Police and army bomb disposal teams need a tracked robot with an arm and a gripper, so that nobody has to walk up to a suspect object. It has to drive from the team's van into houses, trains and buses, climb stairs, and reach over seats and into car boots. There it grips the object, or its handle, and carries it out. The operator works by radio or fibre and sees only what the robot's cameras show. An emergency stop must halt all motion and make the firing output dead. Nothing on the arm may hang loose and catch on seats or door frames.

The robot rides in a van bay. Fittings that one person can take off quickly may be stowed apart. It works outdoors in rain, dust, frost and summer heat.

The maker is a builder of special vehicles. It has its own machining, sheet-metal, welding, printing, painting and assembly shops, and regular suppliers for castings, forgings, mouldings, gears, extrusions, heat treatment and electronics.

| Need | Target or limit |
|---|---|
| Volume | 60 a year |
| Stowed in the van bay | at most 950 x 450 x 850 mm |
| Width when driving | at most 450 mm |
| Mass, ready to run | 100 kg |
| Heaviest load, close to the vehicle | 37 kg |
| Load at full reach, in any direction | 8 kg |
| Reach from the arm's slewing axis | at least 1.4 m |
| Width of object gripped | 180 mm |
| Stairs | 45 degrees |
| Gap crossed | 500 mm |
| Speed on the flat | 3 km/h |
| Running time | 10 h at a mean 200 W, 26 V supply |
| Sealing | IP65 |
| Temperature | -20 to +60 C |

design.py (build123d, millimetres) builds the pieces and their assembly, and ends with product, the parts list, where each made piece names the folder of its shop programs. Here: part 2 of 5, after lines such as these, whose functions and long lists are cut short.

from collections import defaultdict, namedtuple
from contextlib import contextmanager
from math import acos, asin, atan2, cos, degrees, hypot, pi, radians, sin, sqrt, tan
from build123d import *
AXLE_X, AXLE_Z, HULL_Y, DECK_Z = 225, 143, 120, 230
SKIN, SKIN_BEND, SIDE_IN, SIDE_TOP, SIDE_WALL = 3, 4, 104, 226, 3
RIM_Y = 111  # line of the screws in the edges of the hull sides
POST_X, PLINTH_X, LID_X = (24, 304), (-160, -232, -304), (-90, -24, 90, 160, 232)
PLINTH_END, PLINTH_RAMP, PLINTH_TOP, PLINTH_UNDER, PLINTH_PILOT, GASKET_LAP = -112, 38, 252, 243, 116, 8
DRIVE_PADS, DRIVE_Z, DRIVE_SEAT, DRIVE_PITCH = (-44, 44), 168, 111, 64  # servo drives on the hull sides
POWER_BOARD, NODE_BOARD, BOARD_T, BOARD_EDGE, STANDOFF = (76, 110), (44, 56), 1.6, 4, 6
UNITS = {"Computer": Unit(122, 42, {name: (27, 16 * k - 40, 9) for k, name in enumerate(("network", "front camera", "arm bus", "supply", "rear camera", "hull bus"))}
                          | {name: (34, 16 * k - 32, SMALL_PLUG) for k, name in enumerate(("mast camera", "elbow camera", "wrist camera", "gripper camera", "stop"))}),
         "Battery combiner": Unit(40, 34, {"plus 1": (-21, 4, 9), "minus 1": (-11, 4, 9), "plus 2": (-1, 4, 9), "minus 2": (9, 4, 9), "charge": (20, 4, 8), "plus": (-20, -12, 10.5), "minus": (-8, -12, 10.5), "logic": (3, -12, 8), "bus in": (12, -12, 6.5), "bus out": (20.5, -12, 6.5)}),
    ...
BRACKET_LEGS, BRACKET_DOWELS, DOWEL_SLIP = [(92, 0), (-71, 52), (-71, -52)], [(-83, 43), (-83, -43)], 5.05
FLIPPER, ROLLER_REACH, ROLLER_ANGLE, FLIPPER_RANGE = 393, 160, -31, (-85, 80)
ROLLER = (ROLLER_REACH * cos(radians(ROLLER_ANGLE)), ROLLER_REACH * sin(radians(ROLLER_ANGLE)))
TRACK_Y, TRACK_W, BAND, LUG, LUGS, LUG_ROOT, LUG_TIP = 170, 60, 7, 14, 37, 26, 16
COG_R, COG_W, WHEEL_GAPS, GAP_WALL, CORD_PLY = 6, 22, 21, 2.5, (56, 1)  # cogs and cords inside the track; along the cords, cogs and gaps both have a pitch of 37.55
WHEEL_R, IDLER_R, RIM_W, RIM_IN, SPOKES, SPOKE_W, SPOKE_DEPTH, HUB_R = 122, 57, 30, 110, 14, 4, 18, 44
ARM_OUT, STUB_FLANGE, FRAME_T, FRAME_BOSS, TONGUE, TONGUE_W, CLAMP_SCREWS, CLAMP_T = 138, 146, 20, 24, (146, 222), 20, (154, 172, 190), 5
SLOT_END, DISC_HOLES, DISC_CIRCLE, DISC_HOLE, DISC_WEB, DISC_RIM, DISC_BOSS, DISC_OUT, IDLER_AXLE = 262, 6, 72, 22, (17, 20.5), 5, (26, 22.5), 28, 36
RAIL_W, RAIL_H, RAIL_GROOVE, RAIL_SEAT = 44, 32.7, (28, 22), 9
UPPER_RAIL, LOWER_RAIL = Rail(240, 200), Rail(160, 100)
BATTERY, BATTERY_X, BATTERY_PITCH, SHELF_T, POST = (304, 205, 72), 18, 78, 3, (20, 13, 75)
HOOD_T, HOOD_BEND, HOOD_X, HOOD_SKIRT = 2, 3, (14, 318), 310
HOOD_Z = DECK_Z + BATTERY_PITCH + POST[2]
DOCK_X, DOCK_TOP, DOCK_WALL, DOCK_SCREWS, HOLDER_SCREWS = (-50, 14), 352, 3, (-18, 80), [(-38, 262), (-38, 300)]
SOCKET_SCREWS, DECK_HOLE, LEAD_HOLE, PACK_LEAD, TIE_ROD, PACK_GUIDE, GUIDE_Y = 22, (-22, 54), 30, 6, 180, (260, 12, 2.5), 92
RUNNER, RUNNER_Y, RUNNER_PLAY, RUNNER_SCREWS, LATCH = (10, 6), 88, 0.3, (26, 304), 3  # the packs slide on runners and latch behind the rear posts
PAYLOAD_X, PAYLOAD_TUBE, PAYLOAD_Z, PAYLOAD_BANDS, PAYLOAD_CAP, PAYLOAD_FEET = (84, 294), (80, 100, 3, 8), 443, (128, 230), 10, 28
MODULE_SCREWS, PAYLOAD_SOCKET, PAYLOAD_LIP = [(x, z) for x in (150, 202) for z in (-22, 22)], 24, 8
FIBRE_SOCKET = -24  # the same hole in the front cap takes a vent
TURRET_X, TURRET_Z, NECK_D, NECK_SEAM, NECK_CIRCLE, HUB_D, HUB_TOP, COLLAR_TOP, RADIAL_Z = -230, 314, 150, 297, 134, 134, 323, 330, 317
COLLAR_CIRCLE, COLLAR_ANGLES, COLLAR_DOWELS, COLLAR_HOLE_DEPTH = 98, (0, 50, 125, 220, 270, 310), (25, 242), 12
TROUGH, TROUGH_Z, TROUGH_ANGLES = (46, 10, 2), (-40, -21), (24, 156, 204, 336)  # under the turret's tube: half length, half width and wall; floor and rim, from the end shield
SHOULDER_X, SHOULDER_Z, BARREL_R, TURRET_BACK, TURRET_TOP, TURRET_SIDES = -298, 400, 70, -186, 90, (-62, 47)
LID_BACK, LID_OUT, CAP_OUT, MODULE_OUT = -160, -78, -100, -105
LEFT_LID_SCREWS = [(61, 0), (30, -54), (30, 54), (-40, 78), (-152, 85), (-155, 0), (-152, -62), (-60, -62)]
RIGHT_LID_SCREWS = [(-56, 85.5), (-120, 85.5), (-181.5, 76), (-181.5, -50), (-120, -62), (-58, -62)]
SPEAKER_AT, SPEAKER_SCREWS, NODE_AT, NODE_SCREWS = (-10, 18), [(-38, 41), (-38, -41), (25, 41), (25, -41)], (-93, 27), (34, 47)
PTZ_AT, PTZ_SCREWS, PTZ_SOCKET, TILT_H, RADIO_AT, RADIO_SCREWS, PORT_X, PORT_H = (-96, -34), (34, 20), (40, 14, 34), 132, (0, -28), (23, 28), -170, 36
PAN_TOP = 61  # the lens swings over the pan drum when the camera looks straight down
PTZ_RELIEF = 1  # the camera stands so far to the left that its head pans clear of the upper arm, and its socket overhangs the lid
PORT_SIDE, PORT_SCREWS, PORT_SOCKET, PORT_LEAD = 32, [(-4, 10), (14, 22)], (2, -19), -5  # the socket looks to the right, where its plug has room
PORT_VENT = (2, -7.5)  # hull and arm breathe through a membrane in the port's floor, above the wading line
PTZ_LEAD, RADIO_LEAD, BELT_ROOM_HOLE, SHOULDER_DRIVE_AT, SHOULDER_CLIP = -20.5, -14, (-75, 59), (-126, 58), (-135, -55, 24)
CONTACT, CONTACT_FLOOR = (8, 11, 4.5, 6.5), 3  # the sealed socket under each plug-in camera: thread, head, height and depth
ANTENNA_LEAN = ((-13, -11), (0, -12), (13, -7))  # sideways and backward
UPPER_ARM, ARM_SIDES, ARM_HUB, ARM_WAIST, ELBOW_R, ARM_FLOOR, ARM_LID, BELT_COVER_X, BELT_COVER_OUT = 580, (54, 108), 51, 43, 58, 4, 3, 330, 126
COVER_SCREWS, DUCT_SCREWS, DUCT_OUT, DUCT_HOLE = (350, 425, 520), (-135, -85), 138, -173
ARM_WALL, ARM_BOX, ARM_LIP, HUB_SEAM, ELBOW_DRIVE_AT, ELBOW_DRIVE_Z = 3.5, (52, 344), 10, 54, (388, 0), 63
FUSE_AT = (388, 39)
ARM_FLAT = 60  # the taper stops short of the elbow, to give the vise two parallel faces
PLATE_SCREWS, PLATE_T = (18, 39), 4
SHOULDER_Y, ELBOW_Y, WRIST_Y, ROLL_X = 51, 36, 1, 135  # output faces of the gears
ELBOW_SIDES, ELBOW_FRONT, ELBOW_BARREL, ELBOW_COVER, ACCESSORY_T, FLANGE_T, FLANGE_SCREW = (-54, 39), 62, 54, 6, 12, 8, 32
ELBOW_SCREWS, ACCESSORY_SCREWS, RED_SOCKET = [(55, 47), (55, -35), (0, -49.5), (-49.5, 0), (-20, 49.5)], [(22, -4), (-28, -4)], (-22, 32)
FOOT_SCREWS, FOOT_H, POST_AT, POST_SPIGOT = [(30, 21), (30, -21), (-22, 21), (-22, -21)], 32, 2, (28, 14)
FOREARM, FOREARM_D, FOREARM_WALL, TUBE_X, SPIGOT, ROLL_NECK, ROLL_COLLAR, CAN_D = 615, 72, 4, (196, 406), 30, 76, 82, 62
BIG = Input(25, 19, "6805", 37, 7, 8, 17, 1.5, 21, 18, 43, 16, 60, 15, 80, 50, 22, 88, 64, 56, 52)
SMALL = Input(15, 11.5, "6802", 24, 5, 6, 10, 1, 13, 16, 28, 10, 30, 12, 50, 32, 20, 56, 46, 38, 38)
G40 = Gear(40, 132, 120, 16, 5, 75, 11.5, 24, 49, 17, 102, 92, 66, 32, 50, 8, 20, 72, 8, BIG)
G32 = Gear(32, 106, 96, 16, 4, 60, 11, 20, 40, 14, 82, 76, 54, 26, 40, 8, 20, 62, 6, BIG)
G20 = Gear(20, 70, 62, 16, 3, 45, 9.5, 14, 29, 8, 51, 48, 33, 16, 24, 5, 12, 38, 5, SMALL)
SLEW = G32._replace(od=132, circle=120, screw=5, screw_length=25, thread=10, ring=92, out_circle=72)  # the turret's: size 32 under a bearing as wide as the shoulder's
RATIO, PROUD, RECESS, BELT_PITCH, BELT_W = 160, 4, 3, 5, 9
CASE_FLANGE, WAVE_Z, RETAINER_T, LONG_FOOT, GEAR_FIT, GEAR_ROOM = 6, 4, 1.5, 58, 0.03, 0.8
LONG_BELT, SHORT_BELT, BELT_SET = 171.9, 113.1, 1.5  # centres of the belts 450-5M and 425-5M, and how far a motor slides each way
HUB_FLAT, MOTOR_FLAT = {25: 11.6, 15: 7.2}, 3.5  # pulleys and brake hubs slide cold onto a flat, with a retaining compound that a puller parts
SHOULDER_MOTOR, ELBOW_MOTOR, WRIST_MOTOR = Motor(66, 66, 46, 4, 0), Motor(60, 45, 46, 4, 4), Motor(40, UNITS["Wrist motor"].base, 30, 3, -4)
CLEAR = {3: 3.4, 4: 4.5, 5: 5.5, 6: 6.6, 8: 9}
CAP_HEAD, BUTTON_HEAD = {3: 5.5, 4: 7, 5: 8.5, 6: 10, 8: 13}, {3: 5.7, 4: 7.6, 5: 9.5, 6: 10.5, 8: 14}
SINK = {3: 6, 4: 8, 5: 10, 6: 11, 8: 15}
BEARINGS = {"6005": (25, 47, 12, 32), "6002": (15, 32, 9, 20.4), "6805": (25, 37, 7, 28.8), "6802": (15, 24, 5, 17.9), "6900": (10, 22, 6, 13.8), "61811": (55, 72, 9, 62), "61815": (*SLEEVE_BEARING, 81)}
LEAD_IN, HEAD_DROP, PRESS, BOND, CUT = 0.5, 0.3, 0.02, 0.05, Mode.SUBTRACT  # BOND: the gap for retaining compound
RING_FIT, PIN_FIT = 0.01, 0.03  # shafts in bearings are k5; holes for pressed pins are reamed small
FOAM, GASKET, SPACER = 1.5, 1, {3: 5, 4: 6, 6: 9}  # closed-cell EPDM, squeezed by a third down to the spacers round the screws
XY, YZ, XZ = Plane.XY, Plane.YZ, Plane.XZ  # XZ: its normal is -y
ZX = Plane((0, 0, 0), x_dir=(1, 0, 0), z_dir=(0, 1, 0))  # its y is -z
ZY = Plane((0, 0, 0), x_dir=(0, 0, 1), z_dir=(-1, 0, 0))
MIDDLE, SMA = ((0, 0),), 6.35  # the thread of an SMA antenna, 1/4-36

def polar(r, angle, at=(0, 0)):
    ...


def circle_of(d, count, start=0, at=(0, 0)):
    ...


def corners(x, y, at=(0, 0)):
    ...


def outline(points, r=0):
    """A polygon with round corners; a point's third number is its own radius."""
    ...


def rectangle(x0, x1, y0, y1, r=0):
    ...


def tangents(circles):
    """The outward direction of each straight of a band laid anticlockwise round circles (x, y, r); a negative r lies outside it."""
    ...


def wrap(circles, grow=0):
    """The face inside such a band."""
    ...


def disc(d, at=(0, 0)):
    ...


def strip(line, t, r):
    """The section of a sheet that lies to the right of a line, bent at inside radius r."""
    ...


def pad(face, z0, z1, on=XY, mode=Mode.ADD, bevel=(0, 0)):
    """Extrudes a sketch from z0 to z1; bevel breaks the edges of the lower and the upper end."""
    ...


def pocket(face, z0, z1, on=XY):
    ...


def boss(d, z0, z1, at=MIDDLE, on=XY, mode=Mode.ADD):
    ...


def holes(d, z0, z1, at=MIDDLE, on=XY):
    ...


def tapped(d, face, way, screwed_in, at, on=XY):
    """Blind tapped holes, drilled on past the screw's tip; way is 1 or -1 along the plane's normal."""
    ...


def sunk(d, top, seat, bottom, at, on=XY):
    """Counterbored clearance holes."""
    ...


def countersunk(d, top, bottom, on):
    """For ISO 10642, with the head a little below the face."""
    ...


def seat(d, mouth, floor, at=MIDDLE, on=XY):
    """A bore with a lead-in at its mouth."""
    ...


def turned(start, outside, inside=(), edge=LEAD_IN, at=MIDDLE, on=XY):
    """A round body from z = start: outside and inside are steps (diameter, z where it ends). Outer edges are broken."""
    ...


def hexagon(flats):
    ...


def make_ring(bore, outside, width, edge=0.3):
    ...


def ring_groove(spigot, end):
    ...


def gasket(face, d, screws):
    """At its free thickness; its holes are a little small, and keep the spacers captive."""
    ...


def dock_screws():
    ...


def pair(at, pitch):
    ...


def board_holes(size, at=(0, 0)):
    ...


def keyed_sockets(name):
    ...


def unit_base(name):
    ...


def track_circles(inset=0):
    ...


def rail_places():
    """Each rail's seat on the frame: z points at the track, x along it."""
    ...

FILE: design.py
def make_flipper_frame():
    half, beam, bearings = FRAME_T / 2, 26, [ROLLER, (FLIPPER, 0)]
    lower, upper = rail_places()
    shoulder = upper.from_local_coords((UPPER_RAIL.length / 2 - 4, 0, -8))
    with BuildPart() as part:
        pad(wrap([(*ROLLER, FRAME_BOSS), (FLIPPER, 0, FRAME_BOSS), (shoulder.X, shoulder.Y, 8)]), -half, half)
        holes(2 * WHEEL_R + 10, -half, half)
        pocket(outline([(142, beam), (300, beam), (300, 90), (142, 90)], 6), -half, half)
        pocket(outline([(166, -beam), (166, -82), (352, -beam)], 6), -half, half)
        pocket(rectangle(TONGUE[0] - 8, SLOT_END, -TONGUE_W / 2, TONGUE_W / 2, 3.5), -half, half)
        pocket(rectangle(TONGUE[1] - 6, SLOT_END, -16, 16, 3.5), -half, half)  # room for a spanner on the tension bolt
        pocket(wrap([(SLOT_END + 20, 0, 10), (FLIPPER - 42, 0, 6)]), -half, half)
        for side in (-1, 1):
            seat(32 - PRESS, side * half, side * (half - BEARINGS["6002"][2]), bearings)
        holes(27, -half, half, bearings)
        for place, rail in ((lower, LOWER_RAIL), (upper, UPPER_RAIL)):
            tapped(5, 0, -1, 7, pair((0, 0), rail.pitch), place)
    return part.part


def make_frame_clamp():
    with BuildPart() as part:
        pad(rectangle(CLAMP_SCREWS[0] - 14, CLAMP_SCREWS[-1] + 14, -20, 20, 6), 0, CLAMP_T)
        holes(CLEAR[8], 0, CLAMP_T, [(x, 0) for x in CLAMP_SCREWS])
    return part.part


def slide_rail(rail):
    with BuildPart() as part:
        half = [(RAIL_W / 2, 0), (RAIL_W / 2, RAIL_H - 2), (RAIL_W / 2 - 2, RAIL_H)]
        pad(outline(half + [(-y, z) for y, z in half[::-1]]), -rail.length / 2, rail.length / 2, YZ)
        pocket(rectangle(-rail.length, rail.length, -RAIL_GROOVE[0] / 2, RAIL_GROOVE[0] / 2), RAIL_H - RAIL_GROOVE[1], RAIL_H)
        sunk(5, RAIL_H, RAIL_SEAT, 0, pair((0, 0), rail.pitch))
    return part.part


def make_upper_rail():
    return slide_rail(UPPER_RAIL)


def make_lower_rail():
    return slide_rail(LOWER_RAIL)


def make_idler_disc():
    """Its hub covers the bearing against dirt, and its rim runs under the track's cords."""
    rim, face = 2 * (IDLER_R - DISC_RIM), FRAME_T / 2
    with BuildPart() as part:
        turned(face + 0.1, [(20, face + 0.8), (34, DISC_WEB[0]), (2 * IDLER_R, DISC_OUT)], [(15.05, IDLER_AXLE / 2), (CLEAR[6], DISC_BOSS[1]), (rim, DISC_OUT)])
        pocket(disc(rim) - disc(DISC_BOSS[0]), DISC_WEB[1], DISC_OUT)
        holes(DISC_HOLE, *DISC_WEB, circle_of(DISC_CIRCLE, DISC_HOLES))
    return part.part


def make_idler_axle():  # its collar lies between the two bearings
    collar = FRAME_T / 2 - BEARINGS["6002"][2]
    with BuildPart() as part:
        turned(-IDLER_AXLE / 2, [(15 + RING_FIT, -collar), (19, collar), (15 + RING_FIT, IDLER_AXLE / 2)])
        for side in (-1, 1):
            tapped(6, side * IDLER_AXLE / 2, -side, 11.5, MIDDLE)
    return part.part


def track_stations():
    """Places at even steps along the cords, from the back of the drive wheel: x runs along the track and y points outward."""
    circles = track_circles(-BAND / 2)
    ways, runs = tangents(circles), []
    for k, circle in enumerate(circles):
        after = circles[(k + 1) % 3]
        runs.append((circle, ways[k - 1], radians((ways[k] - ways[k - 1]) % 360) * circle[2], True))
        runs.append((circle, ways[k], sqrt(hypot(after[0] - circle[0], after[1] - circle[1]) ** 2 - (after[2] - circle[2]) ** 2), False))
    whole, stations = sum(run[2] for run in runs), []
    for k in range(LUGS):
        s = (radians((180 - ways[-1]) % 360) * circles[0][2] + k * whole / LUGS) % whole
        for circle, way, length, bent in runs:
            if s <= length:
                way += degrees(s / circle[2]) * bent
                stations.append(Pos(polar(s * (not bent), way + 90, polar(circle[2], way, circle))) * Rot(0, 0, way - 90))
                break
            s -= length
    return stations


def cord_ply(mode):
    """Its ears reach the track's edges, where the mould holds them."""
    middle, (width, thick) = track_circles(-BAND / 2), CORD_PLY
    ply = wrap(middle, thick / 2) - wrap(middle, -thick / 2)
    pad(ply, -width / 2, width / 2, mode=mode)
    for station in track_stations()[::4]:
        pad(ply & station * rectangle(-4, 4, -2, 2), -TRACK_W / 2, TRACK_W / 2, mode=mode)


def make_track_cord():
    with BuildPart() as part:
        cord_ply(Mode.ADD)
    return part.part


def make_track():
    half, root = TRACK_W / 2, -2.5
    with BuildPart() as lug:
        pad(outline([(-LUG_ROOT / 2 - 0.9, root), (LUG_ROOT / 2 + 0.9, root), (LUG_TIP / 2, LUG), (-LUG_TIP / 2, LUG)]), -half, half)
        pad(outline([(-half + 0.5, root), (half - 0.5, root), (half - 4, LUG), (4 - half, LUG)]), -20, 20, ZY, Mode.INTERSECT)
    with BuildPart() as part:
        pad(wrap(track_circles(), BAND) - wrap(track_circles()), -half, half)
        add([station * Pos(0, BAND / 2) * lug.part for station in track_stations()])
        boss(2 * COG_R, -COG_W / 2, COG_W / 2, [point(station, 0, -BAND / 2, 0)[:2] for station in track_stations()])
        cord_ply(CUT)
    return part.part


# ================================================================ battery cradle and payload
def post_screws():
    return [(x, side * RIM_Y) for x in POST_X for side in (-1, 1)]


def make_cradle_post():
    inner = SIDE_IN - RIM_Y
    with BuildPart() as part:
        pad(rectangle(-POST[0] / 2, POST[0] / 2, inner, inner + POST[1], 2), 0, POST[2])
        holes(CLEAR[6], 0, POST[2])
    return part.part


def make_battery_shelf():
    with BuildPart() as part:
        pad(rectangle(*HOOD_X, -SIDE_IN - POST[1], SIDE_IN + POST[1], 3), 0, SHELF_T)
        holes(CLEAR[6], 0, SHELF_T, post_screws())
        holes(CLEAR[4], 0, SHELF_T, runner_screws())
        for x in (44, 174):
            pocket(rectangle(x, x + 114, -80, 80, 12), 0, SHELF_T)
    return part.part


def runner_screws():
    return [(x, side * RUNNER_Y) for x in RUNNER_SCREWS for side in (-1, 1)]


def make_pack_runner():  # leads a pack to its socket, and stops one that is upside down
    (width, height), (front, back) = RUNNER, HOOD_X
    half = [(front + 1, width / 2), (back - 8, width / 2), (back, 2)]
    with BuildPart() as part:
        pad(outline(half + [(x, -y) for x, y in half[::-1]], 1), 0, height)
        holes(4, 0, height, [(x, 0) for x in RUNNER_SCREWS])
    return part.part


def make_pack_guide():  # keeps a pack from jumping
    length, width, thick = PACK_GUIDE
    with BuildPart() as part:
        pad(rectangle(-length / 2, length / 2, -width / 2, width / 2), -thick, 0, bevel=(1, 0))
    return part.part


def payload_feet():
    return [(x, side * PAYLOAD_FEET) for x in (PAYLOAD_X[0] - PAYLOAD_CAP / 2, *PAYLOAD_BANDS, PAYLOAD_X[1] + PAYLOAD_CAP / 2) for side in (-1, 1)]


def hood_line():
    return [(HULL_Y, HOOD_SKIRT), (HULL_Y, HOOD_Z), (-HULL_Y, HOOD_Z), (-HULL_Y, HOOD_SKIRT)]


def make_cradle_hood():
    slots = [(x, x + 52, z) for x in (56, 122, 188) for z in (360, 370)] + [(196, 240, z) for z in (324, 332, 340)]
    with BuildPart() as part:
        pad(strip(hood_line(), HOOD_T, HOOD_BEND), *HOOD_X, YZ)
        holes(CLEAR[6], HOOD_Z, HOOD_Z + HOOD_T, post_screws())
        holes(CLEAR[4], HOOD_Z, HOOD_Z + HOOD_T, payload_feet())
        pocket(Compound([wrap([(x0, z - 4, 2), (x1, z - 4, 2)]) for x0, x1, z in slots]), -HULL_Y - HOOD_T, HULL_Y + HOOD_T, XZ)
        pocket(wrap([(82, 322, 1.5), (82, 347, 1.5)]), -HULL_Y - HOOD_T, HULL_Y + HOOD_T, XZ)
    return part.part


def socket_heights():
    return [DECK_Z + 24 + k * BATTERY_PITCH for k in (0, 1)]


def make_battery_dock():
    front, back = DOCK_X
    with BuildPart() as part:
        pad(rectangle(-SIDE_IN, SIDE_IN, DECK_Z, DOCK_TOP), front, back, YZ, bevel=(4, 0))
        pocket(rectangle(8 - SIDE_IN, SIDE_IN - 8, DECK_Z + 9, DOCK_TOP - DOCK_WALL, 10.5), front + DOCK_WALL + 2, back, YZ)
        holes(CLEAR[4], front, front + DOCK_WALL + 2, [p for z in socket_heights() for p in pair((0, z), 2 * SOCKET_SCREWS)], YZ)
        holes(5, DECK_Z, DECK_Z + 9, dock_screws())
        holes(LEAD_HOLE, DECK_Z, DECK_Z + 9, [DECK_HOLE])
        for side in (-1, 1):
            holes(5, side * SIDE_IN, side * (SIDE_IN - 8), HOLDER_SCREWS, XZ)
    return part.part


def make_tool_holder():
    with BuildPart() as part:
        pad(outline([(-50, 244), (-4, 244), (-4, 316), (-28, 330, 7), (-32, 400), (-50, 400)], 3), 0, 12)
        pocket(wrap([(-41, 335, 3), (-41, 410, 3)]), 0, 12)
        holes(CLEAR[5], 0, 12, HOLDER_SCREWS)
        holes(20, 0, 12, [(-24, 281)])
        holes(5, 0, 12, [(DOCK_X[0], z) for z in (272, 292, 312)])
    return part.part


def make_battery_socket():
    floor = DOCK_X[0] + DOCK_WALL + 2
    with BuildPart() as part:
        pad(rectangle(-28, 28, -11, 11, 3), floor, BATTERY_X, YZ)
        pocket(rectangle(-20.5, 20.5, -7.5, 7.5, 3), BATTERY_X - 17, BATTERY_X, YZ)
        chamfer(part.faces().sort_by(Axis.X)[-1].inner_wires()[0].edges(), 1.5)
        holes(4, floor, floor + 10, pair((0, 0), 2 * SOCKET_SCREWS), YZ)
    return part.part


def make_battery():
    length, width, height = BATTERY
    groove, catch = RUNNER[0] / 2 + RUNNER_PLAY, POST_X[1] - POST[0] / 2 - BATTERY_X
    with BuildPart() as part:
        pad(rectangle(-width / 2, width / 2, 0, height, 4), 0, length, YZ, bevel=(2, 2))
        pad(rectangle(-20, 20, 17, 31, 3), -16, 0, YZ, bevel=(1.5, 0))  # plug
        pocket(rectangle(-38, 38, 34, 64, 7), length - 2, length, YZ)
        pocket(disc(16, (76, 44)) - disc(13, (76, 44)), length - 2, length, YZ)  # the button that draws the latches in
        turned(length, [(16, length + 5)], edge=1.5, at=pair((0, 46), 110), on=YZ)
        for at in corners(width / 2 - 7, height / 2 - 7, (0, height / 2)):  # the screws of its face
            pocket(disc(6.5, at) - disc(5.5, at), length - 1.5, length, YZ)
            pocket(Pos(at) * hexagon(2.5), length - 1.5, length, YZ)
        for x in (16, length - 16):
            pocket(rectangle(-width, width, -1, height + 1) - rectangle(0.6 - width / 2, width / 2 - 0.6, 0.6, height - 0.6, 3.4), x - 0.6, x + 0.6, YZ)
        for side in (-1, 1):  # a groove with a flared mouth for each runner, and a sprung latch for each rear post
            half = [(0, groove + 3), (12, groove), (length - 3, groove)]
            pocket(Pos(0, side * RUNNER_Y) * outline(half + [(x, -y) for x, y in half[::-1]]), 0, RUNNER[1] + 0.5)
            pad(outline([(catch - 18, side * width / 2), (catch, side * width / 2), (catch, side * (SIDE_IN + LATCH))]), 22, 52)
    return part.part


def make_battery_display():
    with BuildPart() as part:
        pad(rectangle(-38, 38, 34, 64, 7), BATTERY[0] - 2, BATTERY[0] + 0.5, YZ)
    return part.part


def make_battery_handle():
    x = BATTERY[0] + 9
    with BuildPart() as part:
        with BuildLine() as path:
            FilletPolyline((x, -55, 48), (x, -55, 14), (x, 55, 14), (x, 55, 48), radius=14)
        with BuildSketch(Plane((x, -55, 48))):
            Circle(4)
        sweep(path=path.line)
    return part.part


def make_battery_grip():
    with BuildPart() as part:
        turned(-36, [(11, 36)], [(8.1, 36)], at=[(BATTERY[0] + 9, 14)], on=XZ)
    return part.part


def payload_section(grow=0):
    width, height, _, r = PAYLOAD_TUBE
    return rectangle(-width / 2 - grow, width / 2 + grow, -height / 2 - grow, height / 2 + grow, r + grow)


def payload_frame():
    width, height, _, r = PAYLOAD_TUBE
    foot = HOOD_Z + HOOD_T - PAYLOAD_Z
    return outline([(-width / 2 - 3, foot, 3), (width / 2 + 3, foot, 3), (width / 2 + 3, height / 2 + 3), (-width / 2 - 3, height / 2 + 3)], r + 3), foot


def make_payload_case():
    with BuildPart() as part:
        pad(payload_section() - payload_section(-PAYLOAD_TUBE[2]), *PAYLOAD_X, YZ)
        holes(CLEAR[5], PAYLOAD_TUBE[0] / 2 - PAYLOAD_TUBE[2], PAYLOAD_TUBE[0] / 2, MODULE_SCREWS, XZ)
    return part.part


def make_payload_band():
    face, foot = payload_frame()
    with BuildPart() as part:
        pad(face - payload_section(0.2), -PAYLOAD_CAP / 2, PAYLOAD_CAP / 2)
        holes(4, foot, -PAYLOAD_TUBE[1] / 2, pair((0, 0), 2 * PAYLOAD_FEET), ZX)
    return part.part


def make_payload_cap():
    face, foot = payload_frame()
    with BuildPart() as part:
        pad(face, -PAYLOAD_CAP / 2, PAYLOAD_CAP / 2, bevel=(1, 0))
        pad(rectangle(-30, 30, PAYLOAD_TUBE[1] / 2 - 6, PAYLOAD_TUBE[1] / 2, 2), -PAYLOAD_CAP / 2 - PAYLOAD_LIP, -PAYLOAD_CAP / 2)
        pad(payload_section(-PAYLOAD_TUBE[2] - 0.15), PAYLOAD_CAP / 2, PAYLOAD_CAP / 2 + 6, bevel=(0, LEAD_IN))
        pocket(rectangle(-34, 34, -43, 43, 6.5), -2, PAYLOAD_CAP / 2 + 6)
        holes(19.3, -PAYLOAD_CAP / 2, 0, [(0, PAYLOAD_SOCKET)])
        holes(16.3, -PAYLOAD_CAP / 2, 0, [(0, FIBRE_SOCKET)])
        tapped(4, foot, 1, 7.5, pair((0, 0), 2 * PAYLOAD_FEET), ZX)
    return part.part


def make_link_module():
    wall = PAYLOAD_TUBE[0] / 2 - PAYLOAD_TUBE[2]
    with BuildPart() as part:
        pad(rectangle(134, 250, -36, 36, 4), wall - 50, wall, XZ)
        holes(5, wall - 10, wall, MODULE_SCREWS, XZ)
    return part.part


def make_payload_plug():
    with BuildPart() as part:
        turned(0, [(30, 14), (24, 20), (26, 40), (16, 50)], [(22, 10), (0, 50)], 1)
    return part.part


# ================================================================ joint drives
def spline_seat(gear):
    """Where the circular spline lies on its housing. The cup's mouth and the wave generator end there too, under the teeth."""
    return -gear.bearing - gear.length


def back_of(gear):
    """The floor of the recess behind the gear, in which the input bearing's retainer lies."""
    return spline_seat(gear) - WAVE_Z


def recess(gear):
    """That recess centres the circular spline."""
    return gear.cup + 4


def stack_screws(gear):
    return circle_of(gear.circle, gear.count, 180 / gear.count)


def stack_seat(gear):
    return (-gear.bearing - CASE_FLANGE if gear is SLEW else spline_seat(gear)) - gear.thread + gear.screw_length


def register(gear):
    """The recess in the back of an output bearing, by which the gear case centres it."""
    return max(gear.cup, gear.ring) + 6


def retainer_screws(drive):
    return circle_of(drive.retainer_circle, 3)


def encoder_foot(drive, frameless):
    return [(-(LONG_FOOT if drive is BIG and not frameless else drive.foot_r), 0)]


def boss_screws(gear):
    return circle_of(gear.boss_circle, 8)


def out_screws(gear):
    return circle_of(gear.out_circle, 8, 22.5)


def boss_thickness(gear):
    return gear.boss_screw - 1 + (gear.boss_screw == 5)


def can_end(drive):
    """How far a frameless motor's can reaches behind the gear."""
    return drive.width + 2 + drive.motor + 3


def drive_end(drive, frameless):
    return drive.wall + drive.foot + can_end(drive) * frameless


def pulley_d(teeth):
    return teeth * BELT_PITCH / pi - 1.14  # HTD 5M


def make_bearing_outer(gear):
    with BuildPart() as part:
        turned(-gear.bearing, [(gear.od, -PROUD)], [(register(gear), 2 - gear.bearing), (gear.ring + 0.1, -PROUD - 3), (gear.ring + 6, -PROUD)], 0.3)
        holes(CAP_HEAD[gear.screw] + 0.5, stack_seat(gear), 0, stack_screws(gear))
        holes(CLEAR[gear.screw], -gear.bearing, 0, stack_screws(gear))
    return part.part


def make_bearing_inner(gear):
    with BuildPart() as part:
        turned(-gear.bearing - 3, [(gear.pilot - 0.02, -gear.bearing), (gear.ring, 0)], [(gear.input.tube + 0.06, 0)])  # its spigot centres the flexspline
        holes(gear.boss_screw, -gear.bearing, 0, boss_screws(gear))
        holes(gear.out_screw, -gear.bearing, 0, out_screws(gear))
    return part.part


def gear_case(gear):
    start = spline_seat(gear) + gear.spline
    with BuildPart() as part:
        turned(start - 1.8, [(gear.cup + 5.98, start), (gear.od - 0.2, -gear.bearing), (gear.cup + 5.98, 1.8 - gear.bearing)], [(gear.cup + 2, 1.8 - gear.bearing)], 0.3)
        holes(CLEAR[gear.screw], start, -gear.bearing, stack_screws(gear))
    return part.part


def make_gear_case_40():
    return gear_case(G40)


def make_gear_case_32():
    return gear_case(G32)


def make_turret_gear_case():
    start, top = spline_seat(SLEW) + SLEW.spline, -SLEW.bearing
    with BuildPart() as part:
        turned(start - 1.8, [(SLEW.cup + 5.98, start), (G32.od - 0.2, top - CASE_FLANGE), (SLEW.od - 0.2, top), (register(SLEW) - 0.02, top + 1.8)], [(SLEW.cup + 2, top - 2), (SLEW.ring + 2, top + 1.8)], 0.3)
        holes(CLEAR[SLEW.screw], top - CASE_FLANGE, top, stack_screws(SLEW))
        tapped(G32.screw, start, 1, 11, stack_screws(G32))
    return part.part


def make_gear_case_20():
    return gear_case(G20)


def make_circular_spline(gear):
    back = spline_seat(gear)
    with BuildPart() as part:
        turned(back - 2, [(recess(gear) - 0.02, back), (gear.od, back + gear.spline)], [(gear.cup + 1, back), (gear.cup + 0.1, back + gear.spline - 2), (gear.cup + 6, back + gear.spline)], 0.3)
        holes(CLEAR[gear.screw], back, 0, stack_screws(gear))
    return part.part


def make_flexspline(gear):
    top = -gear.bearing
    with BuildPart() as part:
        turned(spline_seat(gear), [(gear.cup, top - 2.5), (gear.boss, top)], [(gear.cup - 2, top - 3.5), (gear.pilot, top)], 0)
        turned(top - boss_thickness(gear), [(gear.boss, top - 3.5)], [(gear.pilot, top - 3.5)], 0)
        holes(CLEAR[gear.boss_screw], top - boss_thickness(gear), top, boss_screws(gear))
    return part.part


def beyond_flat(drive, gap=0):
    """The flat by which an input shaft turns its wave generator."""
    return rectangle(0.46 * drive.shaft + gap, 0.6 * drive.shaft, -drive.shaft / 4, drive.shaft / 4)


def beyond_hub_flat(drive, gap=0):
    """The flat by which a pulley or a brake hub holds an input shaft."""
    return rectangle(HUB_FLAT[drive.shaft] + gap, 0.55 * drive.shaft, -drive.shaft / 4, drive.shaft / 4)


def make_wave_generator(gear):
    back = spline_seat(gear)
    front = back + gear.spline - 2
    with BuildPart() as part:
        turned(back, [(gear.cup - 2.1, front)], [(gear.input.shaft + BOND, front)], 0.3)
        pad(beyond_flat(gear.input, BOND / 2), back, front)
    return part.part


def retainer(drive):
    """Holds the input bearing in its seat against the wave generator's pull."""
    with BuildPart() as part:
        pad(disc(drive.retainer_circle + 8) - disc(drive.outside - 3), 0, RETAINER_T)
        holes(CLEAR[3], 0, RETAINER_T, retainer_screws(drive))
    return part.part


def make_bearing_retainer_37():
    return retainer(BIG)


def make_bearing_retainer_24():
    return retainer(SMALL)


def shaft_end(drive, frameless):
    return 5 - drive_end(drive, frameless)


def shaft(drive, frameless):
    """z = 0 is the back of the gear. A lip seal in its end keeps the grease from brake, belt and encoder."""
    end = shaft_end(drive, frameless)
    with BuildPart() as part:
        turned(end, [(drive.shaft + RING_FIT, 0), (drive.shaft + 3, WAVE_Z), (drive.shaft + RING_FIT, drive.seat)], [(drive.seal, end + 3), (drive.bore, drive.seat)], 0.3)
        pocket(beyond_flat(drive), WAVE_Z, drive.seat)
        pocket(beyond_hub_flat(drive), end, 1.5 - can_end(drive) - drive.width if frameless else 0.5 - 2 * drive.width)
    return part.part


def make_input_shaft_25():
    return shaft(BIG, False)


def make_input_shaft_15():
    return shaft(SMALL, False)


def make_rotor_shaft_25():
    return shaft(BIG, True)


def make_rotor_shaft_15():
    return shaft(SMALL, True)


def pulley_groove(drive):
    """Between hub and rim: inner radius, floor, outer radius and the hub's end."""
    return drive.shaft / 2 + 1.75, 9 - drive_end(drive, False), pulley_d(drive.pulley) / 2 - 4.5, -2 * drive.width


def gear_pulley(drive):
    od, front, back = pulley_d(drive.pulley), -drive.wall - 1, shaft_end(drive, False)
    hub, floor, rim, hub_end = pulley_groove(drive)
    with BuildPart() as part:
        boss(od, back, front)
        for k in range(drive.pulley):
            pocket(Rot(0, 0, 360 * k / drive.pulley) * wrap([(od / 2 - 0.55, 0, 1.6), (od / 2 + 3, 0, 1.9)]), back, front)
        holes(2 * rim, floor, front)
        boss(2 * hub, back, hub_end)
        holes(drive.shaft + RING_FIT + BOND, back, hub_end)
        pad(beyond_hub_flat(drive, BOND / 2), back, hub_end)
    return part.part


def make_pulley_60():
    return gear_pulley(BIG)


def make_pulley_30():
    return gear_pulley(SMALL)


def make_motor_pulley(drive):  # its teeth and those of the belts are not drawn
    d = pulley_d(drive.pinion)
    with BuildPart() as part:
        turned(0, [(round(d + 4), 0.8), (d, BELT_W + 1.2), (round(d + 4), BELT_W + 2)], [(8, BELT_W + 2)], 0)
        pad(rectangle(MOTOR_FLAT + BOND / 2, 4.5, -3, 3), 0, BELT_W + 2)
    return part.part


def make_belt(drive, centres):
    wheels = [(0, 0, pulley_d(drive.pulley) / 2), (-centres, 0, pulley_d(drive.pinion) / 2)]
    with BuildPart() as part:
        pad(wrap(wheels, 1.7) - wrap(wheels), 0, BELT_W)
    return part.part


def make_motor(motor):
    with BuildPart() as part:
        turned(0, [(motor.d, motor.length - 12), (motor.d - 4, motor.length)], [(motor.d * 0.6, motor.length * 0.7), (0, motor.length)])
        holes(motor.screw, 0, 9, circle_of(motor.circle, 4))
        if motor is WRIST_MOTOR:  # its drive is built on, and is plugged from the open cap
            width, height, *_ = UNITS["Wrist motor"]
            pad(disc(motor.d - 5) & rectangle(-motor.d, motor.d, -width / 2, width / 2), motor.length, motor.length + height)
            keyed_sockets("Wrist motor")
    return part.part


def make_motor_rotor(motor, drive):
    tip = motor.face - drive.wall - BELT_W - 2.5
    with BuildPart() as part:
        turned(tip, [(8 - BOND, 0.5), (motor.d * 0.6 - 0.1, motor.length * 0.7 - 0.1)], edge=0.3)
        pocket(rectangle(MOTOR_FLAT, 4.5, -3, 3), tip, tip + BELT_W + 2)
    return part.part


def end_shield(drive):
    can = -can_end(drive)
    with BuildPart() as part:
        turned(can - drive.wall, [(drive.stator + (16 if drive is BIG else 11.8), can), (drive.stator - 0.02, can + 2)], [(drive.outside - 4, can + 1 - drive.width), (drive.outside - PRESS / 2, can + 2)])
        holes(CLEAR[3], can - drive.wall, can, circle_of(drive.can_circle, 4, 45))
        holes(3, can - drive.wall, can + 2, circle_of(drive.brake_circle, 3))
        holes(3, can - drive.wall, can, encoder_foot(drive, True) + trough_screws() * (drive is BIG))
        holes(bush_d(drive), can - drive.wall, can + 2, [lead_hole(drive)])
    return part.part


def bush_d(drive):
    return 10 if drive is BIG else 7

def lead_hole(drive):
    return polar((drive.stator - bush_d(drive)) / 2 - 1, 90)


def trough_screws():
    return [polar(BIG.foot_r, a) for a in TROUGH_ANGLES]


def make_cable_trough():
    """z = 0 is the back of the turret's end shield. It keeps the arm's bundle off the track motors."""
    (length, width, wall), (floor, rim) = TROUGH, TROUGH_Z
    with BuildPart() as part:
        pad(outline([(-width - wall, floor - wall), (width + wall, floor - wall), (width + wall, rim, 0), (-width - wall, rim, 0)], 5 + wall), -length, length, YZ)
        pocket(rectangle(-width, width, floor, 0, 5), -length, length, YZ)
        for i, j in corners(1, 1):
            pad(rectangle(i * (length - 12), i * length, j * width, j * (width + 3.5)), rim - 6, 0)
            pad(rectangle(i * (length - 12), i * length, j * width, j * (width + 12)), -4, 0)
        holes(CLEAR[3], -4, 0, trough_screws())
    return part.part


def make_end_shield_80():
    return end_shield(BIG)


def make_end_shield_50():
    return end_shield(SMALL)


def make_rotor(drive):
    """z = 0 is the back of the gear. Its hub fills the shaft from bearing to bearing."""
    rear, floor = 1 - can_end(drive), -drive.width - 2
    with BuildPart() as part:
        turned(rear, [(drive.shaft + 3, floor - drive.motor + 1), (drive.rotor, floor - 1), (drive.shaft + 3, -drive.width)], [(drive.shaft + BOND, -drive.width)], 0.3)
    return part.part


def make_brake_disc(drive):
    """z = 0 is the back of the end shield. The hub is bonded on up to the rear bearing, and the disc floats on its splines; they are drawn as one"""
    bearing_face = drive.wall + 1 - drive.width
    with BuildPart() as part:
        turned(-4.8, [(drive.brake_circle - 6.2, -0.4), (drive.shaft + 3, bearing_face)], [(drive.shaft + RING_FIT + BOND, bearing_face)], 0.3)
        pad(beyond_hub_flat(drive, BOND / 2), -4.8, bearing_face)
    return part.part


def make_brake(drive):
    depth = drive.foot - 5
    with BuildPart() as part:
        turned(-depth, [(drive.brake, 0)], [(drive.shaft + 1, -5), (drive.brake_circle - 6, 0)], 0.3)
        sunk(3, -depth, 3.2 - depth, 0, circle_of(drive.brake_circle, 3))
        holes(bush_d(drive), -depth, 0, [lead_hole(drive)])
    return part.part


def make_encoder(drive, frameless):
    """z = 0 is the end of the cable tube."""
    foot = encoder_foot(drive, frameless)
    with BuildPart() as part:
        boss(drive.tube + 20, 0, 4)
        pad(wrap([(0, 0, 5), (*foot[0], 3)]), 0, 3)
        boss(6, 0, drive.foot, foot)
        holes(drive.tube + 7.1, 0, 4)
        holes(CLEAR[3], 0, drive.foot, foot)
    return part.part


def make_encoder_ring(drive):
    """Its plastic hub takes up the scatter of the drawn tube."""
    return make_ring(drive.tube - 0.1, drive.tube + 7, 4)


def cable_tube(gear, frameless):
    with BuildPart() as part:
        turned(back_of(gear) - drive_end(gear.input, frameless), [(gear.input.tube, 0)], [(gear.input.tube - 2 * gear.input.tube_wall, 0)], 0)
    return part.part


def make_turret_tube():
    return cable_tube(G32, True)


def make_shoulder_tube():
    return cable_tube(G40, False)


def make_elbow_tube():
    return cable_tube(G32, False)


def make_roll_tube():
    return cable_tube(G20, True)


def make_wrist_tube():
    return cable_tube(G20, False)


def gear_seat(gear, on, mouth, depth):
    """The bore, the input bearings' hub and the tapped holes for a belt-driven gear; depth is that of its screw holes."""
    back, drive = back_of(gear), gear.input
    hub = back - 2 * drive.width
    boss(drive.outside + 8, back - drive.wall, hub - 1.5, on=on)
    if mouth > spline_seat(gear):
        seat(gear.od + GEAR_ROOM, mouth, spline_seat(gear), on=on)
    seat(recess(gear), spline_seat(gear), back, on=on)
    seat(drive.outside - PRESS / 2, back, hub, on=on)
    holes(drive.outside - 4, hub, hub - 1.5, on=on)
    holes(gear.screw, spline_seat(gear), back - depth, stack_screws(gear), on)
    holes(3, back, back - drive.wall, retainer_screws(drive), on)
    tapped(3, back - drive.wall, 1, 7, encoder_foot(drive, False), on)


def output_seat(gear, on, wall):
    """The register and the screw holes by which a link sits on a gear's output."""
    seat(gear.ring, -RECESS, 0, on=on)
    holes(CLEAR[gear.out_screw], 0, wall, out_screws(gear), on)
    holes(gear.input.tube + 3, 0, wall, on=on)


def slots(d, z0, z1, at):
    """For the screws by which a belt is tensioned."""
    pocket(Compound([wrap([(x - BELT_SET, y, CLEAR[d] / 2), (x + BELT_SET, y, CLEAR[d] / 2)]) for x, y in at]), z0, z1)


def motor_seat(motor, at, z0, z1):
    holes(24 if motor.screw > 3 else 12, z0, z1, [at])
    slots(motor.screw, z0, z1, circle_of(motor.circle, 4, 0, at))


def can_bores(gear):
    """The steps inside a housing for a gear with a frameless motor, from the back."""
    back, drive = back_of(gear), gear.input
    return [(drive.stator, back - drive.width - 2), (drive.outside - 3, back - drive.width), (drive.outside - PRESS / 2, back)]


def can_holes(gear, screwed_in):
    """For the bearing retainer and the end shield."""
    back, drive = back_of(gear), gear.input
    holes(3, back, back - drive.width - 2, retainer_screws(drive))
    tapped(3, back - can_end(drive), 1, screwed_in, circle_of(drive.can_circle, 4, 45))


# ================================================================ turret
def make_turret_neck():
    back, foot, seam, ledge = back_of(SLEW), PLINTH_TOP - TURRET_Z, NECK_SEAM - TURRET_Z, -SLEW.bearing - CASE_FLANGE
    bores = can_bores(G32) + [(G32.od + GEAR_FIT, spline_seat(G32) + G32.spline - 2), (G32.od + GEAR_ROOM, ledge), (SLEW.od + 0.1, seam)]  # the circular spline hangs on the gear case, centred by its rim
    with BuildPart() as part:
        turned(back - can_end(BIG), [(BIG.stator + 16, back - 15), (PLINTH_PILOT - 0.2, foot), (NECK_D, seam)], bores)
        holes(SINK[G32.screw], back, back - 1, stack_screws(G32))  # for the heads under the circular spline
        tapped(SLEW.screw, ledge, -1, SLEW.thread, stack_screws(SLEW))
        tapped(6, foot, 1, 11, circle_of(NECK_CIRCLE, 8, 22.5))
        can_holes(SLEW, 8)
    return part.part


def radial(z, angles):
    return [Plane((0, 0, z), x_dir=(0, 0, 1), z_dir=polar(1, a)) for a in angles]


HUB_ANGLES = [a + b for a in (48, 132, 228, 312) for b in (-12, 12)]


def on_collar(angles):
    return [polar(COLLAR_CIRCLE / 2, a) for a in angles]


def make_turret_hub():
    top = HUB_TOP - TURRET_Z
    with BuildPart() as part:
        turned(-RECESS, [(HUB_D - 0.04, top)], [(SLEW.ring, 0), (BIG.tube + 3, top)])
        holes(CLEAR[6], 0, top, out_screws(SLEW))
        holes(SINK[6], top - 7, top, on_collar(COLLAR_ANGLES))
        for on in radial(RADIAL_Z - TURRET_Z, HUB_ANGLES):
            holes(6, HUB_D / 2 - 11.5, HUB_D / 2, on=on)
    return part.part


def make_turret_collar():
    under, top = HUB_TOP - TURRET_Z, COLLAR_TOP - TURRET_Z
    with BuildPart() as part:
        turned(NECK_SEAM + 1 - TURRET_Z, [(NECK_D, top)], [(HUB_D, under), (SLEW.out_circle + 12, top)], 1)
        holes(CLEAR[6], under, top, on_collar(COLLAR_ANGLES))
        holes(DOWEL_SLIP, under, top, on_collar(COLLAR_DOWELS))
        for on in radial(RADIAL_Z - TURRET_Z, HUB_ANGLES):
            countersunk(6, NECK_D / 2, HUB_D / 2 - 1, on)
    return part.part


def turret_outline(back):
    """x points forward from the shoulder axis, y up."""
    return wrap([(0, 0, BARREL_R), (-4, BARREL_R + 13, -12), (-40, TURRET_TOP - 8, 8), (back + 8, TURRET_TOP - 8, 8), (back + 8, 8 - BARREL_R, 8)])


def under_turret(points):
    """Points about the turret axis, as the shoulder housing's underside has them."""
    return [(SHOULDER_X - TURRET_X - x, -y) for x, y in points]


def belt_room():
    return wrap([(0, 0, 53), (-44, 65.5, -12), (-63, 73, 7), (-143, 73, 7), (-143, -46.5, 7)])


def motor_room():
    return outline([(-54, -55), (-73, -20), (-73, 30), (-50, 81), (TURRET_BACK + 9, 81), (TURRET_BACK + 9, -55)], 10.5)


def make_shoulder_housing():
    left, right = TURRET_SIDES
    wall = SHOULDER_Y + back_of(G40)
    floor = wall - BIG.wall
    with BuildPart() as part:
        pad(turret_outline(TURRET_BACK), left, right)
        pad(rectangle(TURRET_BACK, PORT_X, -BARREL_R, 0), -PORT_SIDE, PORT_SIDE)  # fills the round corner, so that the accessory port's rim seals all round
        eyes = [polar(BARREL_R + 9, a) for a in (20, 47)]
        pad(wrap([(*eyes[0], 8), (*eyes[1], 8), (*polar(BARREL_R + 15, 65), -15), (0, 0, BARREL_R - 0.05), (*polar(BARREL_R + 15, 2), -15)]), -16, -4)
        holes(8.5, -16, -4, eyes)
        # belt room on the left, motor room on the right
        pocket(belt_room(), left, floor)
        pocket(motor_room(), wall, right)
        gear_seat(G40, XY.offset(SHOULDER_Y), right - SHOULDER_Y, 11)
        motor_seat(SHOULDER_MOTOR, (-SHORT_BELT, 0), floor, wall)
        tapped(4, wall, -1, 6, pair(SHOULDER_DRIVE_AT, DRIVE_PITCH))
        holes(20, floor, wall, [BELT_ROOM_HOLE])
        tapped(4, left, 1, 8, LEFT_LID_SCREWS)
        tapped(3, right, -1, 7, RIGHT_LID_SCREWS)
        holes(14, -BARREL_R, -43, under_turret(MIDDLE), ZX)
        holes(6, -BARREL_R, COLLAR_HOLE_DEPTH - BARREL_R, under_turret(on_collar(COLLAR_ANGLES)), ZX)
        holes(5 - PIN_FIT, -BARREL_R, COLLAR_HOLE_DEPTH - BARREL_R, under_turret(on_collar(COLLAR_DOWELS)), ZX)
        tapped(4, -BARREL_R, 1, 8, [(PORT_X + x, y) for x, y in PORT_SCREWS], ZX)
        holes(8.5, -BARREL_R, -44, [(PORT_X, PORT_LEAD)], ZX)
        holes(5, TURRET_TOP, TURRET_TOP - 16, corners(*PTZ_SCREWS, (PTZ_AT[0], -PTZ_AT[1])), ZX)
        holes(10, TURRET_TOP, TURRET_TOP - 11, [(PTZ_AT[0], -PTZ_LEAD)], ZX)
        holes(4, TURRET_BACK, TURRET_BACK + 10, corners(*RADIO_SCREWS, RADIO_AT), YZ)
        holes(10, TURRET_BACK, TURRET_BACK + 10, [(0, RADIO_LEAD)], YZ)
    return part.part


def make_shoulder_lid():
    left, inner = TURRET_SIDES[0], LID_OUT + 3
    with BuildPart() as part:
        pad(turret_outline(LID_BACK), LID_OUT, left - GASKET, bevel=(4, 0))
        pocket(belt_room(), inner + 2, left)
        sunk(4, LID_OUT, left - 8, left, LEFT_LID_SCREWS)
        holes(4, LID_OUT, inner + 2, SPEAKER_SCREWS + corners(*NODE_SCREWS, NODE_AT))
        holes(3, LID_OUT, inner + 2, board_holes(NODE_BOARD, NODE_AT))
        holes(18, LID_OUT, inner + 2, [(NODE_AT[0], NODE_AT[1] - 38), SPEAKER_AT])
    return part.part


def make_shoulder_gasket():
    return gasket(turret_outline(LID_BACK) - belt_room(), 4, LEFT_LID_SCREWS)


def make_speaker_cap():
    front, back = 63, -45
    with BuildPart() as part:
        pad(wrap([(front - 50, 0, 50), (back + 4, 46, 4), (back + 4, -46, 4)]), CAP_OUT, LID_OUT, bevel=(1.5, 0))
        pocket(outline([(front - 20, CAP_OUT), (front + 5, CAP_OUT), (front + 5, CAP_OUT + 25)]), -60, 60, XZ)
        pocket(rectangle(back + 6, 38, -34, 36.5, 8), CAP_OUT + 3, LID_OUT)
        holes(2.5, CAP_OUT, CAP_OUT + 3, [SPEAKER_AT, *circle_of(12, 6, 0, SPEAKER_AT), *circle_of(24, 12, 0, SPEAKER_AT)])
        sunk(4, CAP_OUT, CAP_OUT + 6, LID_OUT, SPEAKER_SCREWS)
    return part.part


def node_rim():
    return rectangle(-41, 41, -54, 54, 5), rectangle(-28, 28, -48, 48, 6.5)


def make_node_gasket():
    outside, room = node_rim()
    return gasket(outside - room, 4, corners(*NODE_SCREWS))


def make_node_cover():
    outside, room = node_rim()
    with BuildPart() as part:
        pad(outside, MODULE_OUT, LID_OUT - GASKET, bevel=(1.5, 0))
        for x in range(-24, 25, 8):
            pocket(wrap([(x, -26, 2.25), (x, 42, 2.25)]), MODULE_OUT, MODULE_OUT + 2)
        pocket(room, MODULE_OUT + 4, LID_OUT)
        sunk(4, MODULE_OUT, MODULE_OUT + 6, LID_OUT, corners(*NODE_SCREWS))
    return part.part


def motor_lid_outline():
    return outline([(-44, -BARREL_R), (-44, TURRET_TOP), (TURRET_BACK, TURRET_TOP, 8), (TURRET_BACK, -BARREL_R, 8)], 2) - disc(2 * BARREL_R - 2)


def make_motor_gasket():
    return gasket(motor_lid_outline() - motor_room(), 3, RIGHT_LID_SCREWS)


def make_motor_lid():
    right = TURRET_SIDES[1] + GASKET
    with BuildPart() as part:
        pad(motor_lid_outline(), right, right + 3)
        holes(CLEAR[3], right, right + 3, RIGHT_LID_SCREWS)
    return part.part


def make_accessory_port():
    with BuildPart() as part:
        pad(rectangle(-20, 24, -PORT_SIDE, PORT_SIDE, 5), -PORT_H, 0, bevel=(2, 0))
        pocket(rectangle(-12, 17.5, 3 - PORT_SIDE, 2, 4.2), 3 - PORT_H, 0)
        holes(19.3, PORT_SIDE - 3, PORT_SIDE, [PORT_SOCKET], XZ)
        holes(12.3, -PORT_H, 3 - PORT_H, [PORT_VENT])
        pocket(rectangle(-12, 16, 8 - PORT_H, -10, 3.5), -PORT_SIDE, 1.5 - PORT_SIDE, XZ)
        sunk(4, -PORT_H, -12, 0, PORT_SCREWS)
    return part.part


def make_radio():
    with BuildPart() as part:
        pad(outline([(-29, -34), (28, -34), (34, 0, 120), (28, 34), (-29, 34)], 4), 0, 34, bevel=(0, 3))
        pocket(rectangle(-10, 8, -20, 20, 2), 33.4, 34)
        sunk(4, 34, 12, 0, corners(*RADIO_SCREWS))
        for k in range(3):
            turned(-6, [(9, 8), (SMA, 13)], on=antenna_foot(k))
    return part.part


def antenna_foot(k):
    side, back = ANTENNA_LEAN[k]
    return Plane(Pos(27, 17 * (k - 1), 19) * Rot(0, 0, side) * Rot(0, 90 + back, 0))


def make_antenna():
    with BuildPart() as part:
        turned(8, [(10, 22), (8, 64), (11.5, 178)], [(SMA, 14), (0, 178)], 0.7)
    return part.part


def make_camera_socket():
    """z is up from the top of the shoulder housing, x forward. One screw frees the camera, which is pulled out for stowing."""
    d, floor, top = PTZ_SOCKET
    with BuildPart() as part:
        pad(rectangle(-41, 41, -33, 33, 6), 0, top, bevel=(0, 4))
        sunk(5, top, 12, 0, corners(*PTZ_SCREWS))
        seat(d + 0.05, top, floor)
        holes(d - 4, 0, floor - CONTACT_FLOOR)
        holes(CONTACT[0] + 0.3, 0, floor)
        for end in (-1, 1):
            pocket(rectangle(end * 23, end * 38, 7 - PTZ_SCREWS[1], PTZ_SCREWS[1] - 7, 6.5), 0, top - 7)
        pocket(rectangle(-41, 41, PTZ_AT[1] - TURRET_SIDES[0] - PTZ_RELIEF, 33), 0, PTZ_RELIEF)  # it bears on the housing alone, and clears the lid
        sunk(5, 33, 27, d / 2 - 1, [(0, (floor + top) / 2)], XZ)
    return part.part


def make_camera_base():
    d, floor, top = PTZ_SOCKET
    with BuildPart() as part:
        turned(floor, [(d, 50)], edge=1)
        holes(CONTACT[1] + 0.4, floor, floor + CONTACT[2] + 0.2)
        ring_groove(d, floor)
        holes(5, 5, d / 2, [(0, (floor + top) / 2)], XZ)
    return part.part


def make_camera_pan():
    with BuildPart() as part:
        turned(34.2, [(64, PAN_TOP)], [(40.1, 50.2), (0, PAN_TOP)], 2)
        pad(wrap([(0, TILT_H, 41), (-24, PAN_TOP + 2, 6), (24, PAN_TOP + 2, 6)]), -7, 31, XZ, bevel=(1, 3))
        boss(36, -20, -7, [(0, TILT_H)], XZ)
    return part.part


def make_camera_head():
    """z runs along the tilt axis, away from the pan body."""
    with BuildPart() as part:
        pad(rectangle(-40, 60, -34, 34, 8), 8, 58, bevel=(2, 3))
        pad(rectangle(-20, 38, -25, 25, 2), 58, 65)
        for x in range(-15, 34, 6):
            pocket(rectangle(x - 1.2, x + 1.2, -25, 25), 61, 65)
        turned(60, [(44, 66)], [(0, 63), (36, 66)], at=[(0, 33)], on=YZ)
        boss(42, -47, -40, [(0, 33)], YZ)
        holes(36.1, 8, 20.2)
    return part.part


# ================================================================ upper arm; x runs from the shoulder to the elbow, z is the robot's y
def arm_half_width(x):
    return ARM_WAIST + (ELBOW_R - ARM_WAIST) * min(max(x - 150, 0) / (UPPER_ARM - ARM_FLAT - 150), 1)


def arm_outline(inset=0):
    return wrap([(0, 0, ARM_HUB), (150, -ARM_WAIST - 600, -600), (UPPER_ARM - ARM_FLAT, 0, ELBOW_R), (UPPER_ARM, 0, ELBOW_R), (UPPER_ARM - ARM_FLAT, 0, ELBOW_R), (150, ARM_WAIST + 600, -600)], -inset)


def arm_screws():
    return [(x, side * (arm_half_width(x) - 6)) for x in COVER_SCREWS for side in (-1, 1)]


def hub_screws():
    return [(4 - ARM_HUB, 0)] + [(x, side * y) for x, y in ((0, ARM_HUB - 4), (42, 38)) for side in (-1, 1)]


def arm_room(inset, start):
    """The hollow that the lid closes, with the cables' way from the hub."""
    (front, back), width = ARM_BOX, lambda x: arm_half_width(x) - ARM_WALL - inset
    half = [(start, 14 - inset, 0), (front + inset, 14 - inset, 4.5 + inset), (front + inset, width(front), 8.5 - inset), (150, width(150), 0), (back - inset, width(back), 8.5 - inset)]
    return outline([(x, -y, r) for x, y, r in half] + half[::-1])


def elbow_plane():
    return Plane(Pos(UPPER_ARM, 0, ELBOW_Y) * Rot(180, 0, 0))


def elbow_belt_room():
    motor = UPPER_ARM - SHORT_BELT - 18
    return wrap([(UPPER_ARM, 0, ELBOW_R - 5), (520, 80, -36), (motor, 38, 8), (420, 60, -20), (BELT_COVER_X + 14, 26, 8), (BELT_COVER_X + 14, -26, 8), (420, -60, -20), (motor, -38, 8), (520, -80, -36)])


def make_upper_arm():
    inner, outer = ARM_SIDES
    motor = (UPPER_ARM - SHORT_BELT, 0)
    with BuildPart() as part:
        pad(arm_outline(), inner, outer, bevel=(2, 0))
        boss(2 * ARM_HUB - 6, SHOULDER_Y - RECESS, inner)
        boss(2 * ELBOW_R - 6, ELBOW_Y + PROUD, inner, [(UPPER_ARM, 0)])
        # the hollow, narrowed at the belt cover's screws and at the motor plate
        holes(2 * ARM_HUB - 16, SHOULDER_Y + 10, outer)
        pocket(arm_room(0, 0), SHOULDER_Y + 10, outer)
        pocket(arm_room(0, 0) & rectangle(ARM_BOX[0], UPPER_ARM, -80, 80), inner + ARM_FLOOR, outer)
        x0, x1 = COVER_SCREWS[0] + 6, COVER_SCREWS[1] - 6
        pocket(outline([(x, side * (arm_half_width(x) - ARM_WALL)) for x, side in ((x0, -1), (x1, -1), (x1, 1), (x0, 1))], 8.5), ELBOW_DRIVE_Z, outer)
        pocket(rectangle(ARM_BOX[1] - 20, motor[0] + 36, -31, 31, 8.5), inner + ARM_FLOOR, outer)
        pocket(rectangle(motor[0] - 36, motor[0] + 36, -45, 45, 6), outer - PLATE_T, outer)
        tapped(4, outer - PLATE_T, -1, 6, corners(*PLATE_SCREWS, motor))
        pad(Pos(ELBOW_DRIVE_AT) * unit_base("Servo drive"), inner + ARM_FLOOR, ELBOW_DRIVE_Z)
        tapped(4, ELBOW_DRIVE_Z, -1, 4, pair(ELBOW_DRIVE_AT, DRIVE_PITCH))
        tapped(3, ELBOW_DRIVE_Z, -1, 5, pair(FUSE_AT, 40))
        output_seat(G40, XY.offset(SHOULDER_Y), 10)
        gear_seat(G32, elbow_plane(), -PROUD, BIG.wall)
        tapped(3, outer, -1, 6, arm_screws() + hub_screws())
    return part.part


def make_motor_plate():
    with BuildPart() as part:
        pad(rectangle(-33, 33, -44.5, 44.5, 6), 0, PLATE_T)
        holes(24, 0, PLATE_T)
        holes(CLEAR[ELBOW_MOTOR.screw], 0, PLATE_T, circle_of(ELBOW_MOTOR.circle, 4))
        slots(4, 0, PLATE_T, corners(*PLATE_SCREWS))
    return part.part


def arm_between(x0, x1):
    return arm_outline() & rectangle(x0, x1, -80, 80)


def make_hub_gasket():
    return gasket(arm_between(-80, HUB_SEAM - 0.3) - disc(2 * ARM_HUB - 18), 3, hub_screws())


def make_hub_cap():  # over the screws of the shoulder gear
    outer = ARM_SIDES[1] + GASKET
    with BuildPart() as part:
        pad(arm_between(-80, HUB_SEAM - 0.3), outer, outer + ARM_LID)
        holes(CLEAR[3], outer, outer + ARM_LID, hub_screws())
    return part.part


def make_arm_gasket():
    return gasket(arm_between(BELT_COVER_X, 2 * UPPER_ARM) - elbow_belt_room(), 3, arm_screws())


def make_arm_lid():
    """Its lip is bonded into the channel with epoxy, which makes the arm a closed box against the turret's torque."""
    outer = ARM_SIDES[1]
    with BuildPart() as part:
        pad(arm_between(HUB_SEAM, BELT_COVER_X - 0.3), outer, outer + ARM_LID, bevel=(0, 1))
        pad(arm_room(0.1, ARM_HUB - 7.5), outer - ARM_LIP, outer, bevel=(LEAD_IN, 0))
        half = [(x, arm_half_width(x) - ARM_WALL - 2.6, r) for x, r in ((HUB_SEAM + 3, 6.5), (150, 0), (BELT_COVER_X - 3, 6.5))]
        pocket(outline([(x, -y, r) for x, y, r in half] + half[::-1]), outer - ARM_LIP, outer + 0.5)
        pocket(rectangle(BELT_COVER_X - 20, ARM_BOX[1] + 10, -31, 31), outer - ARM_LIP, outer - 3)
    return part.part


def duct_screws():
    return [(UPPER_ARM + x, side * 16) for x in DUCT_SCREWS for side in (-1, 1)]


def make_belt_cover():
    outer, inside = ARM_SIDES[1], BELT_COVER_OUT - 3.5
    with BuildPart() as part:
        pad(arm_between(BELT_COVER_X, 2 * UPPER_ARM), outer + GASKET, BELT_COVER_OUT, bevel=(0, 3))
        pocket(elbow_belt_room(), outer, inside)
        pocket(wrap([(UPPER_ARM, 0, 20), (UPPER_ARM - LONG_FOOT, 0, 7)]), inside, BELT_COVER_OUT)
        holes(18, inside, BELT_COVER_OUT, [(UPPER_ARM + DUCT_HOLE, 0)])
        sunk(3, BELT_COVER_OUT, outer + 6, outer, arm_screws())
        holes(3, inside, BELT_COVER_OUT, duct_screws())
    return part.part


def make_cable_duct():
    with BuildPart() as part:
        pad(wrap([(UPPER_ARM, 0, 26), (UPPER_ARM - 170, 0, 21)]), BELT_COVER_OUT, DUCT_OUT, bevel=(0, 3))
        pocket(wrap([(UPPER_ARM, 0, 20), (UPPER_ARM - 70, 30, -19), (UPPER_ARM + DUCT_HOLE, 0, 10), (UPPER_ARM - 70, -30, -19)]), BELT_COVER_OUT, DUCT_OUT - 2)
        sunk(3, DUCT_OUT, BELT_COVER_OUT + 5, BELT_COVER_OUT, duct_screws())
    return part.part


# ================================================================ elbow and forearm; x runs from the elbow to the wrist, y up, z is the robot's y
def elbow_outline(step=0):
    return wrap([(0, 0, ELBOW_BARREL - step), (ELBOW_FRONT - 4, -38, 4), (ELBOW_FRONT - 4, ELBOW_BARREL - 4, 4), (-24, ELBOW_BARREL - 20, 20)])


def elbow_room():
    return wrap([(0, 0, 44), (39, -22, 11), (39, 33, 11), (-21, 32, 12)])


def make_elbow_gasket():
    return gasket(elbow_outline() - elbow_room(), 4, ELBOW_SCREWS)


def make_elbow_housing():
    left, right = ELBOW_SIDES
    with BuildPart() as part:
        pad(elbow_outline(), left + GASKET, right - 12)
        pad(elbow_outline(0.8), right - 12, right, bevel=(0, 1.5))
        pocket(elbow_room(), left, ELBOW_Y - 8)
        output_seat(G32, Plane(Pos(0, 0, ELBOW_Y) * Rot(180, 0, 0)), 8)
        seat(CAN_D, ELBOW_FRONT, 42, on=YZ)
        tapped(5, ELBOW_FRONT, -1, 8, corners(FLANGE_SCREW, FLANGE_SCREW), YZ)
        tapped(4, left, 1, 6, ELBOW_SCREWS)
        holes(5, ELBOW_BARREL, ELBOW_BARREL - 12, FOOT_SCREWS, ZX)
        holes(10, ELBOW_BARREL, ELBOW_BARREL - 12, [(POST_AT, 0)], ZX)
    return part.part


def make_elbow_cover():
    left = ELBOW_SIDES[0]
    with BuildPart() as part:
        pad(elbow_outline(), left - ELBOW_COVER, left, bevel=(2, 0))
        holes(CLEAR[4], left - ELBOW_COVER, left, ELBOW_SCREWS)
        holes(5, left - ELBOW_COVER, left, ACCESSORY_SCREWS)
        holes(12.3, left - ELBOW_COVER, left, [RED_SOCKET])
        holes(3, left - ELBOW_COVER, left, pair((0, -20), 40))  # for the roll drive
    return part.part


def make_accessory_plate():
    face = ELBOW_SIDES[0] - ELBOW_COVER
    with BuildPart() as part:
        pad(outline([(48, -34, 3), (48, 38, 3), (-2, 38, 3), (-10, 18, 5), (-42, 14, 6), (-42, -34, 16)]), face - ACCESSORY_T, face, bevel=(2, 0))
        pocket(wrap([(38, -22, 2.5), (38, 26, 2.5)]), face - ACCESSORY_T, face - ACCESSORY_T + 3)
        sunk(5, face - ACCESSORY_T, face - 5, face, ACCESSORY_SCREWS)
    return part.part


def make_camera_foot():
    """One screw frees the camera, which is pulled out for stowing."""
    (d, depth), post = POST_SPIGOT, [(POST_AT, 0)]
    with BuildPart() as part:
        pad(rectangle(-44, 39, -28, 28, 4), 0, FOOT_H, bevel=(0, 2))
        pocket(outline([(-50, 5), (-50, 16), (20, 16), (20, 12)]), 24, 30, XZ)
        sunk(5, FOOT_H, 8, 0, FOOT_SCREWS)
        pocket(rectangle(-18, 34, -14, 14, 6.5), 0, FOOT_H - depth - CONTACT_FLOOR)  # its rim seals on the flat of the housing
        seat(d + 0.05, FOOT_H, FOOT_H - depth, post)
        holes(CONTACT[0] + 0.3, 0, FOOT_H, post)
        sunk(4, 28, 22, d / 2 - 1, [(POST_AT, FOOT_H - depth / 2)], XZ)
    return part.part
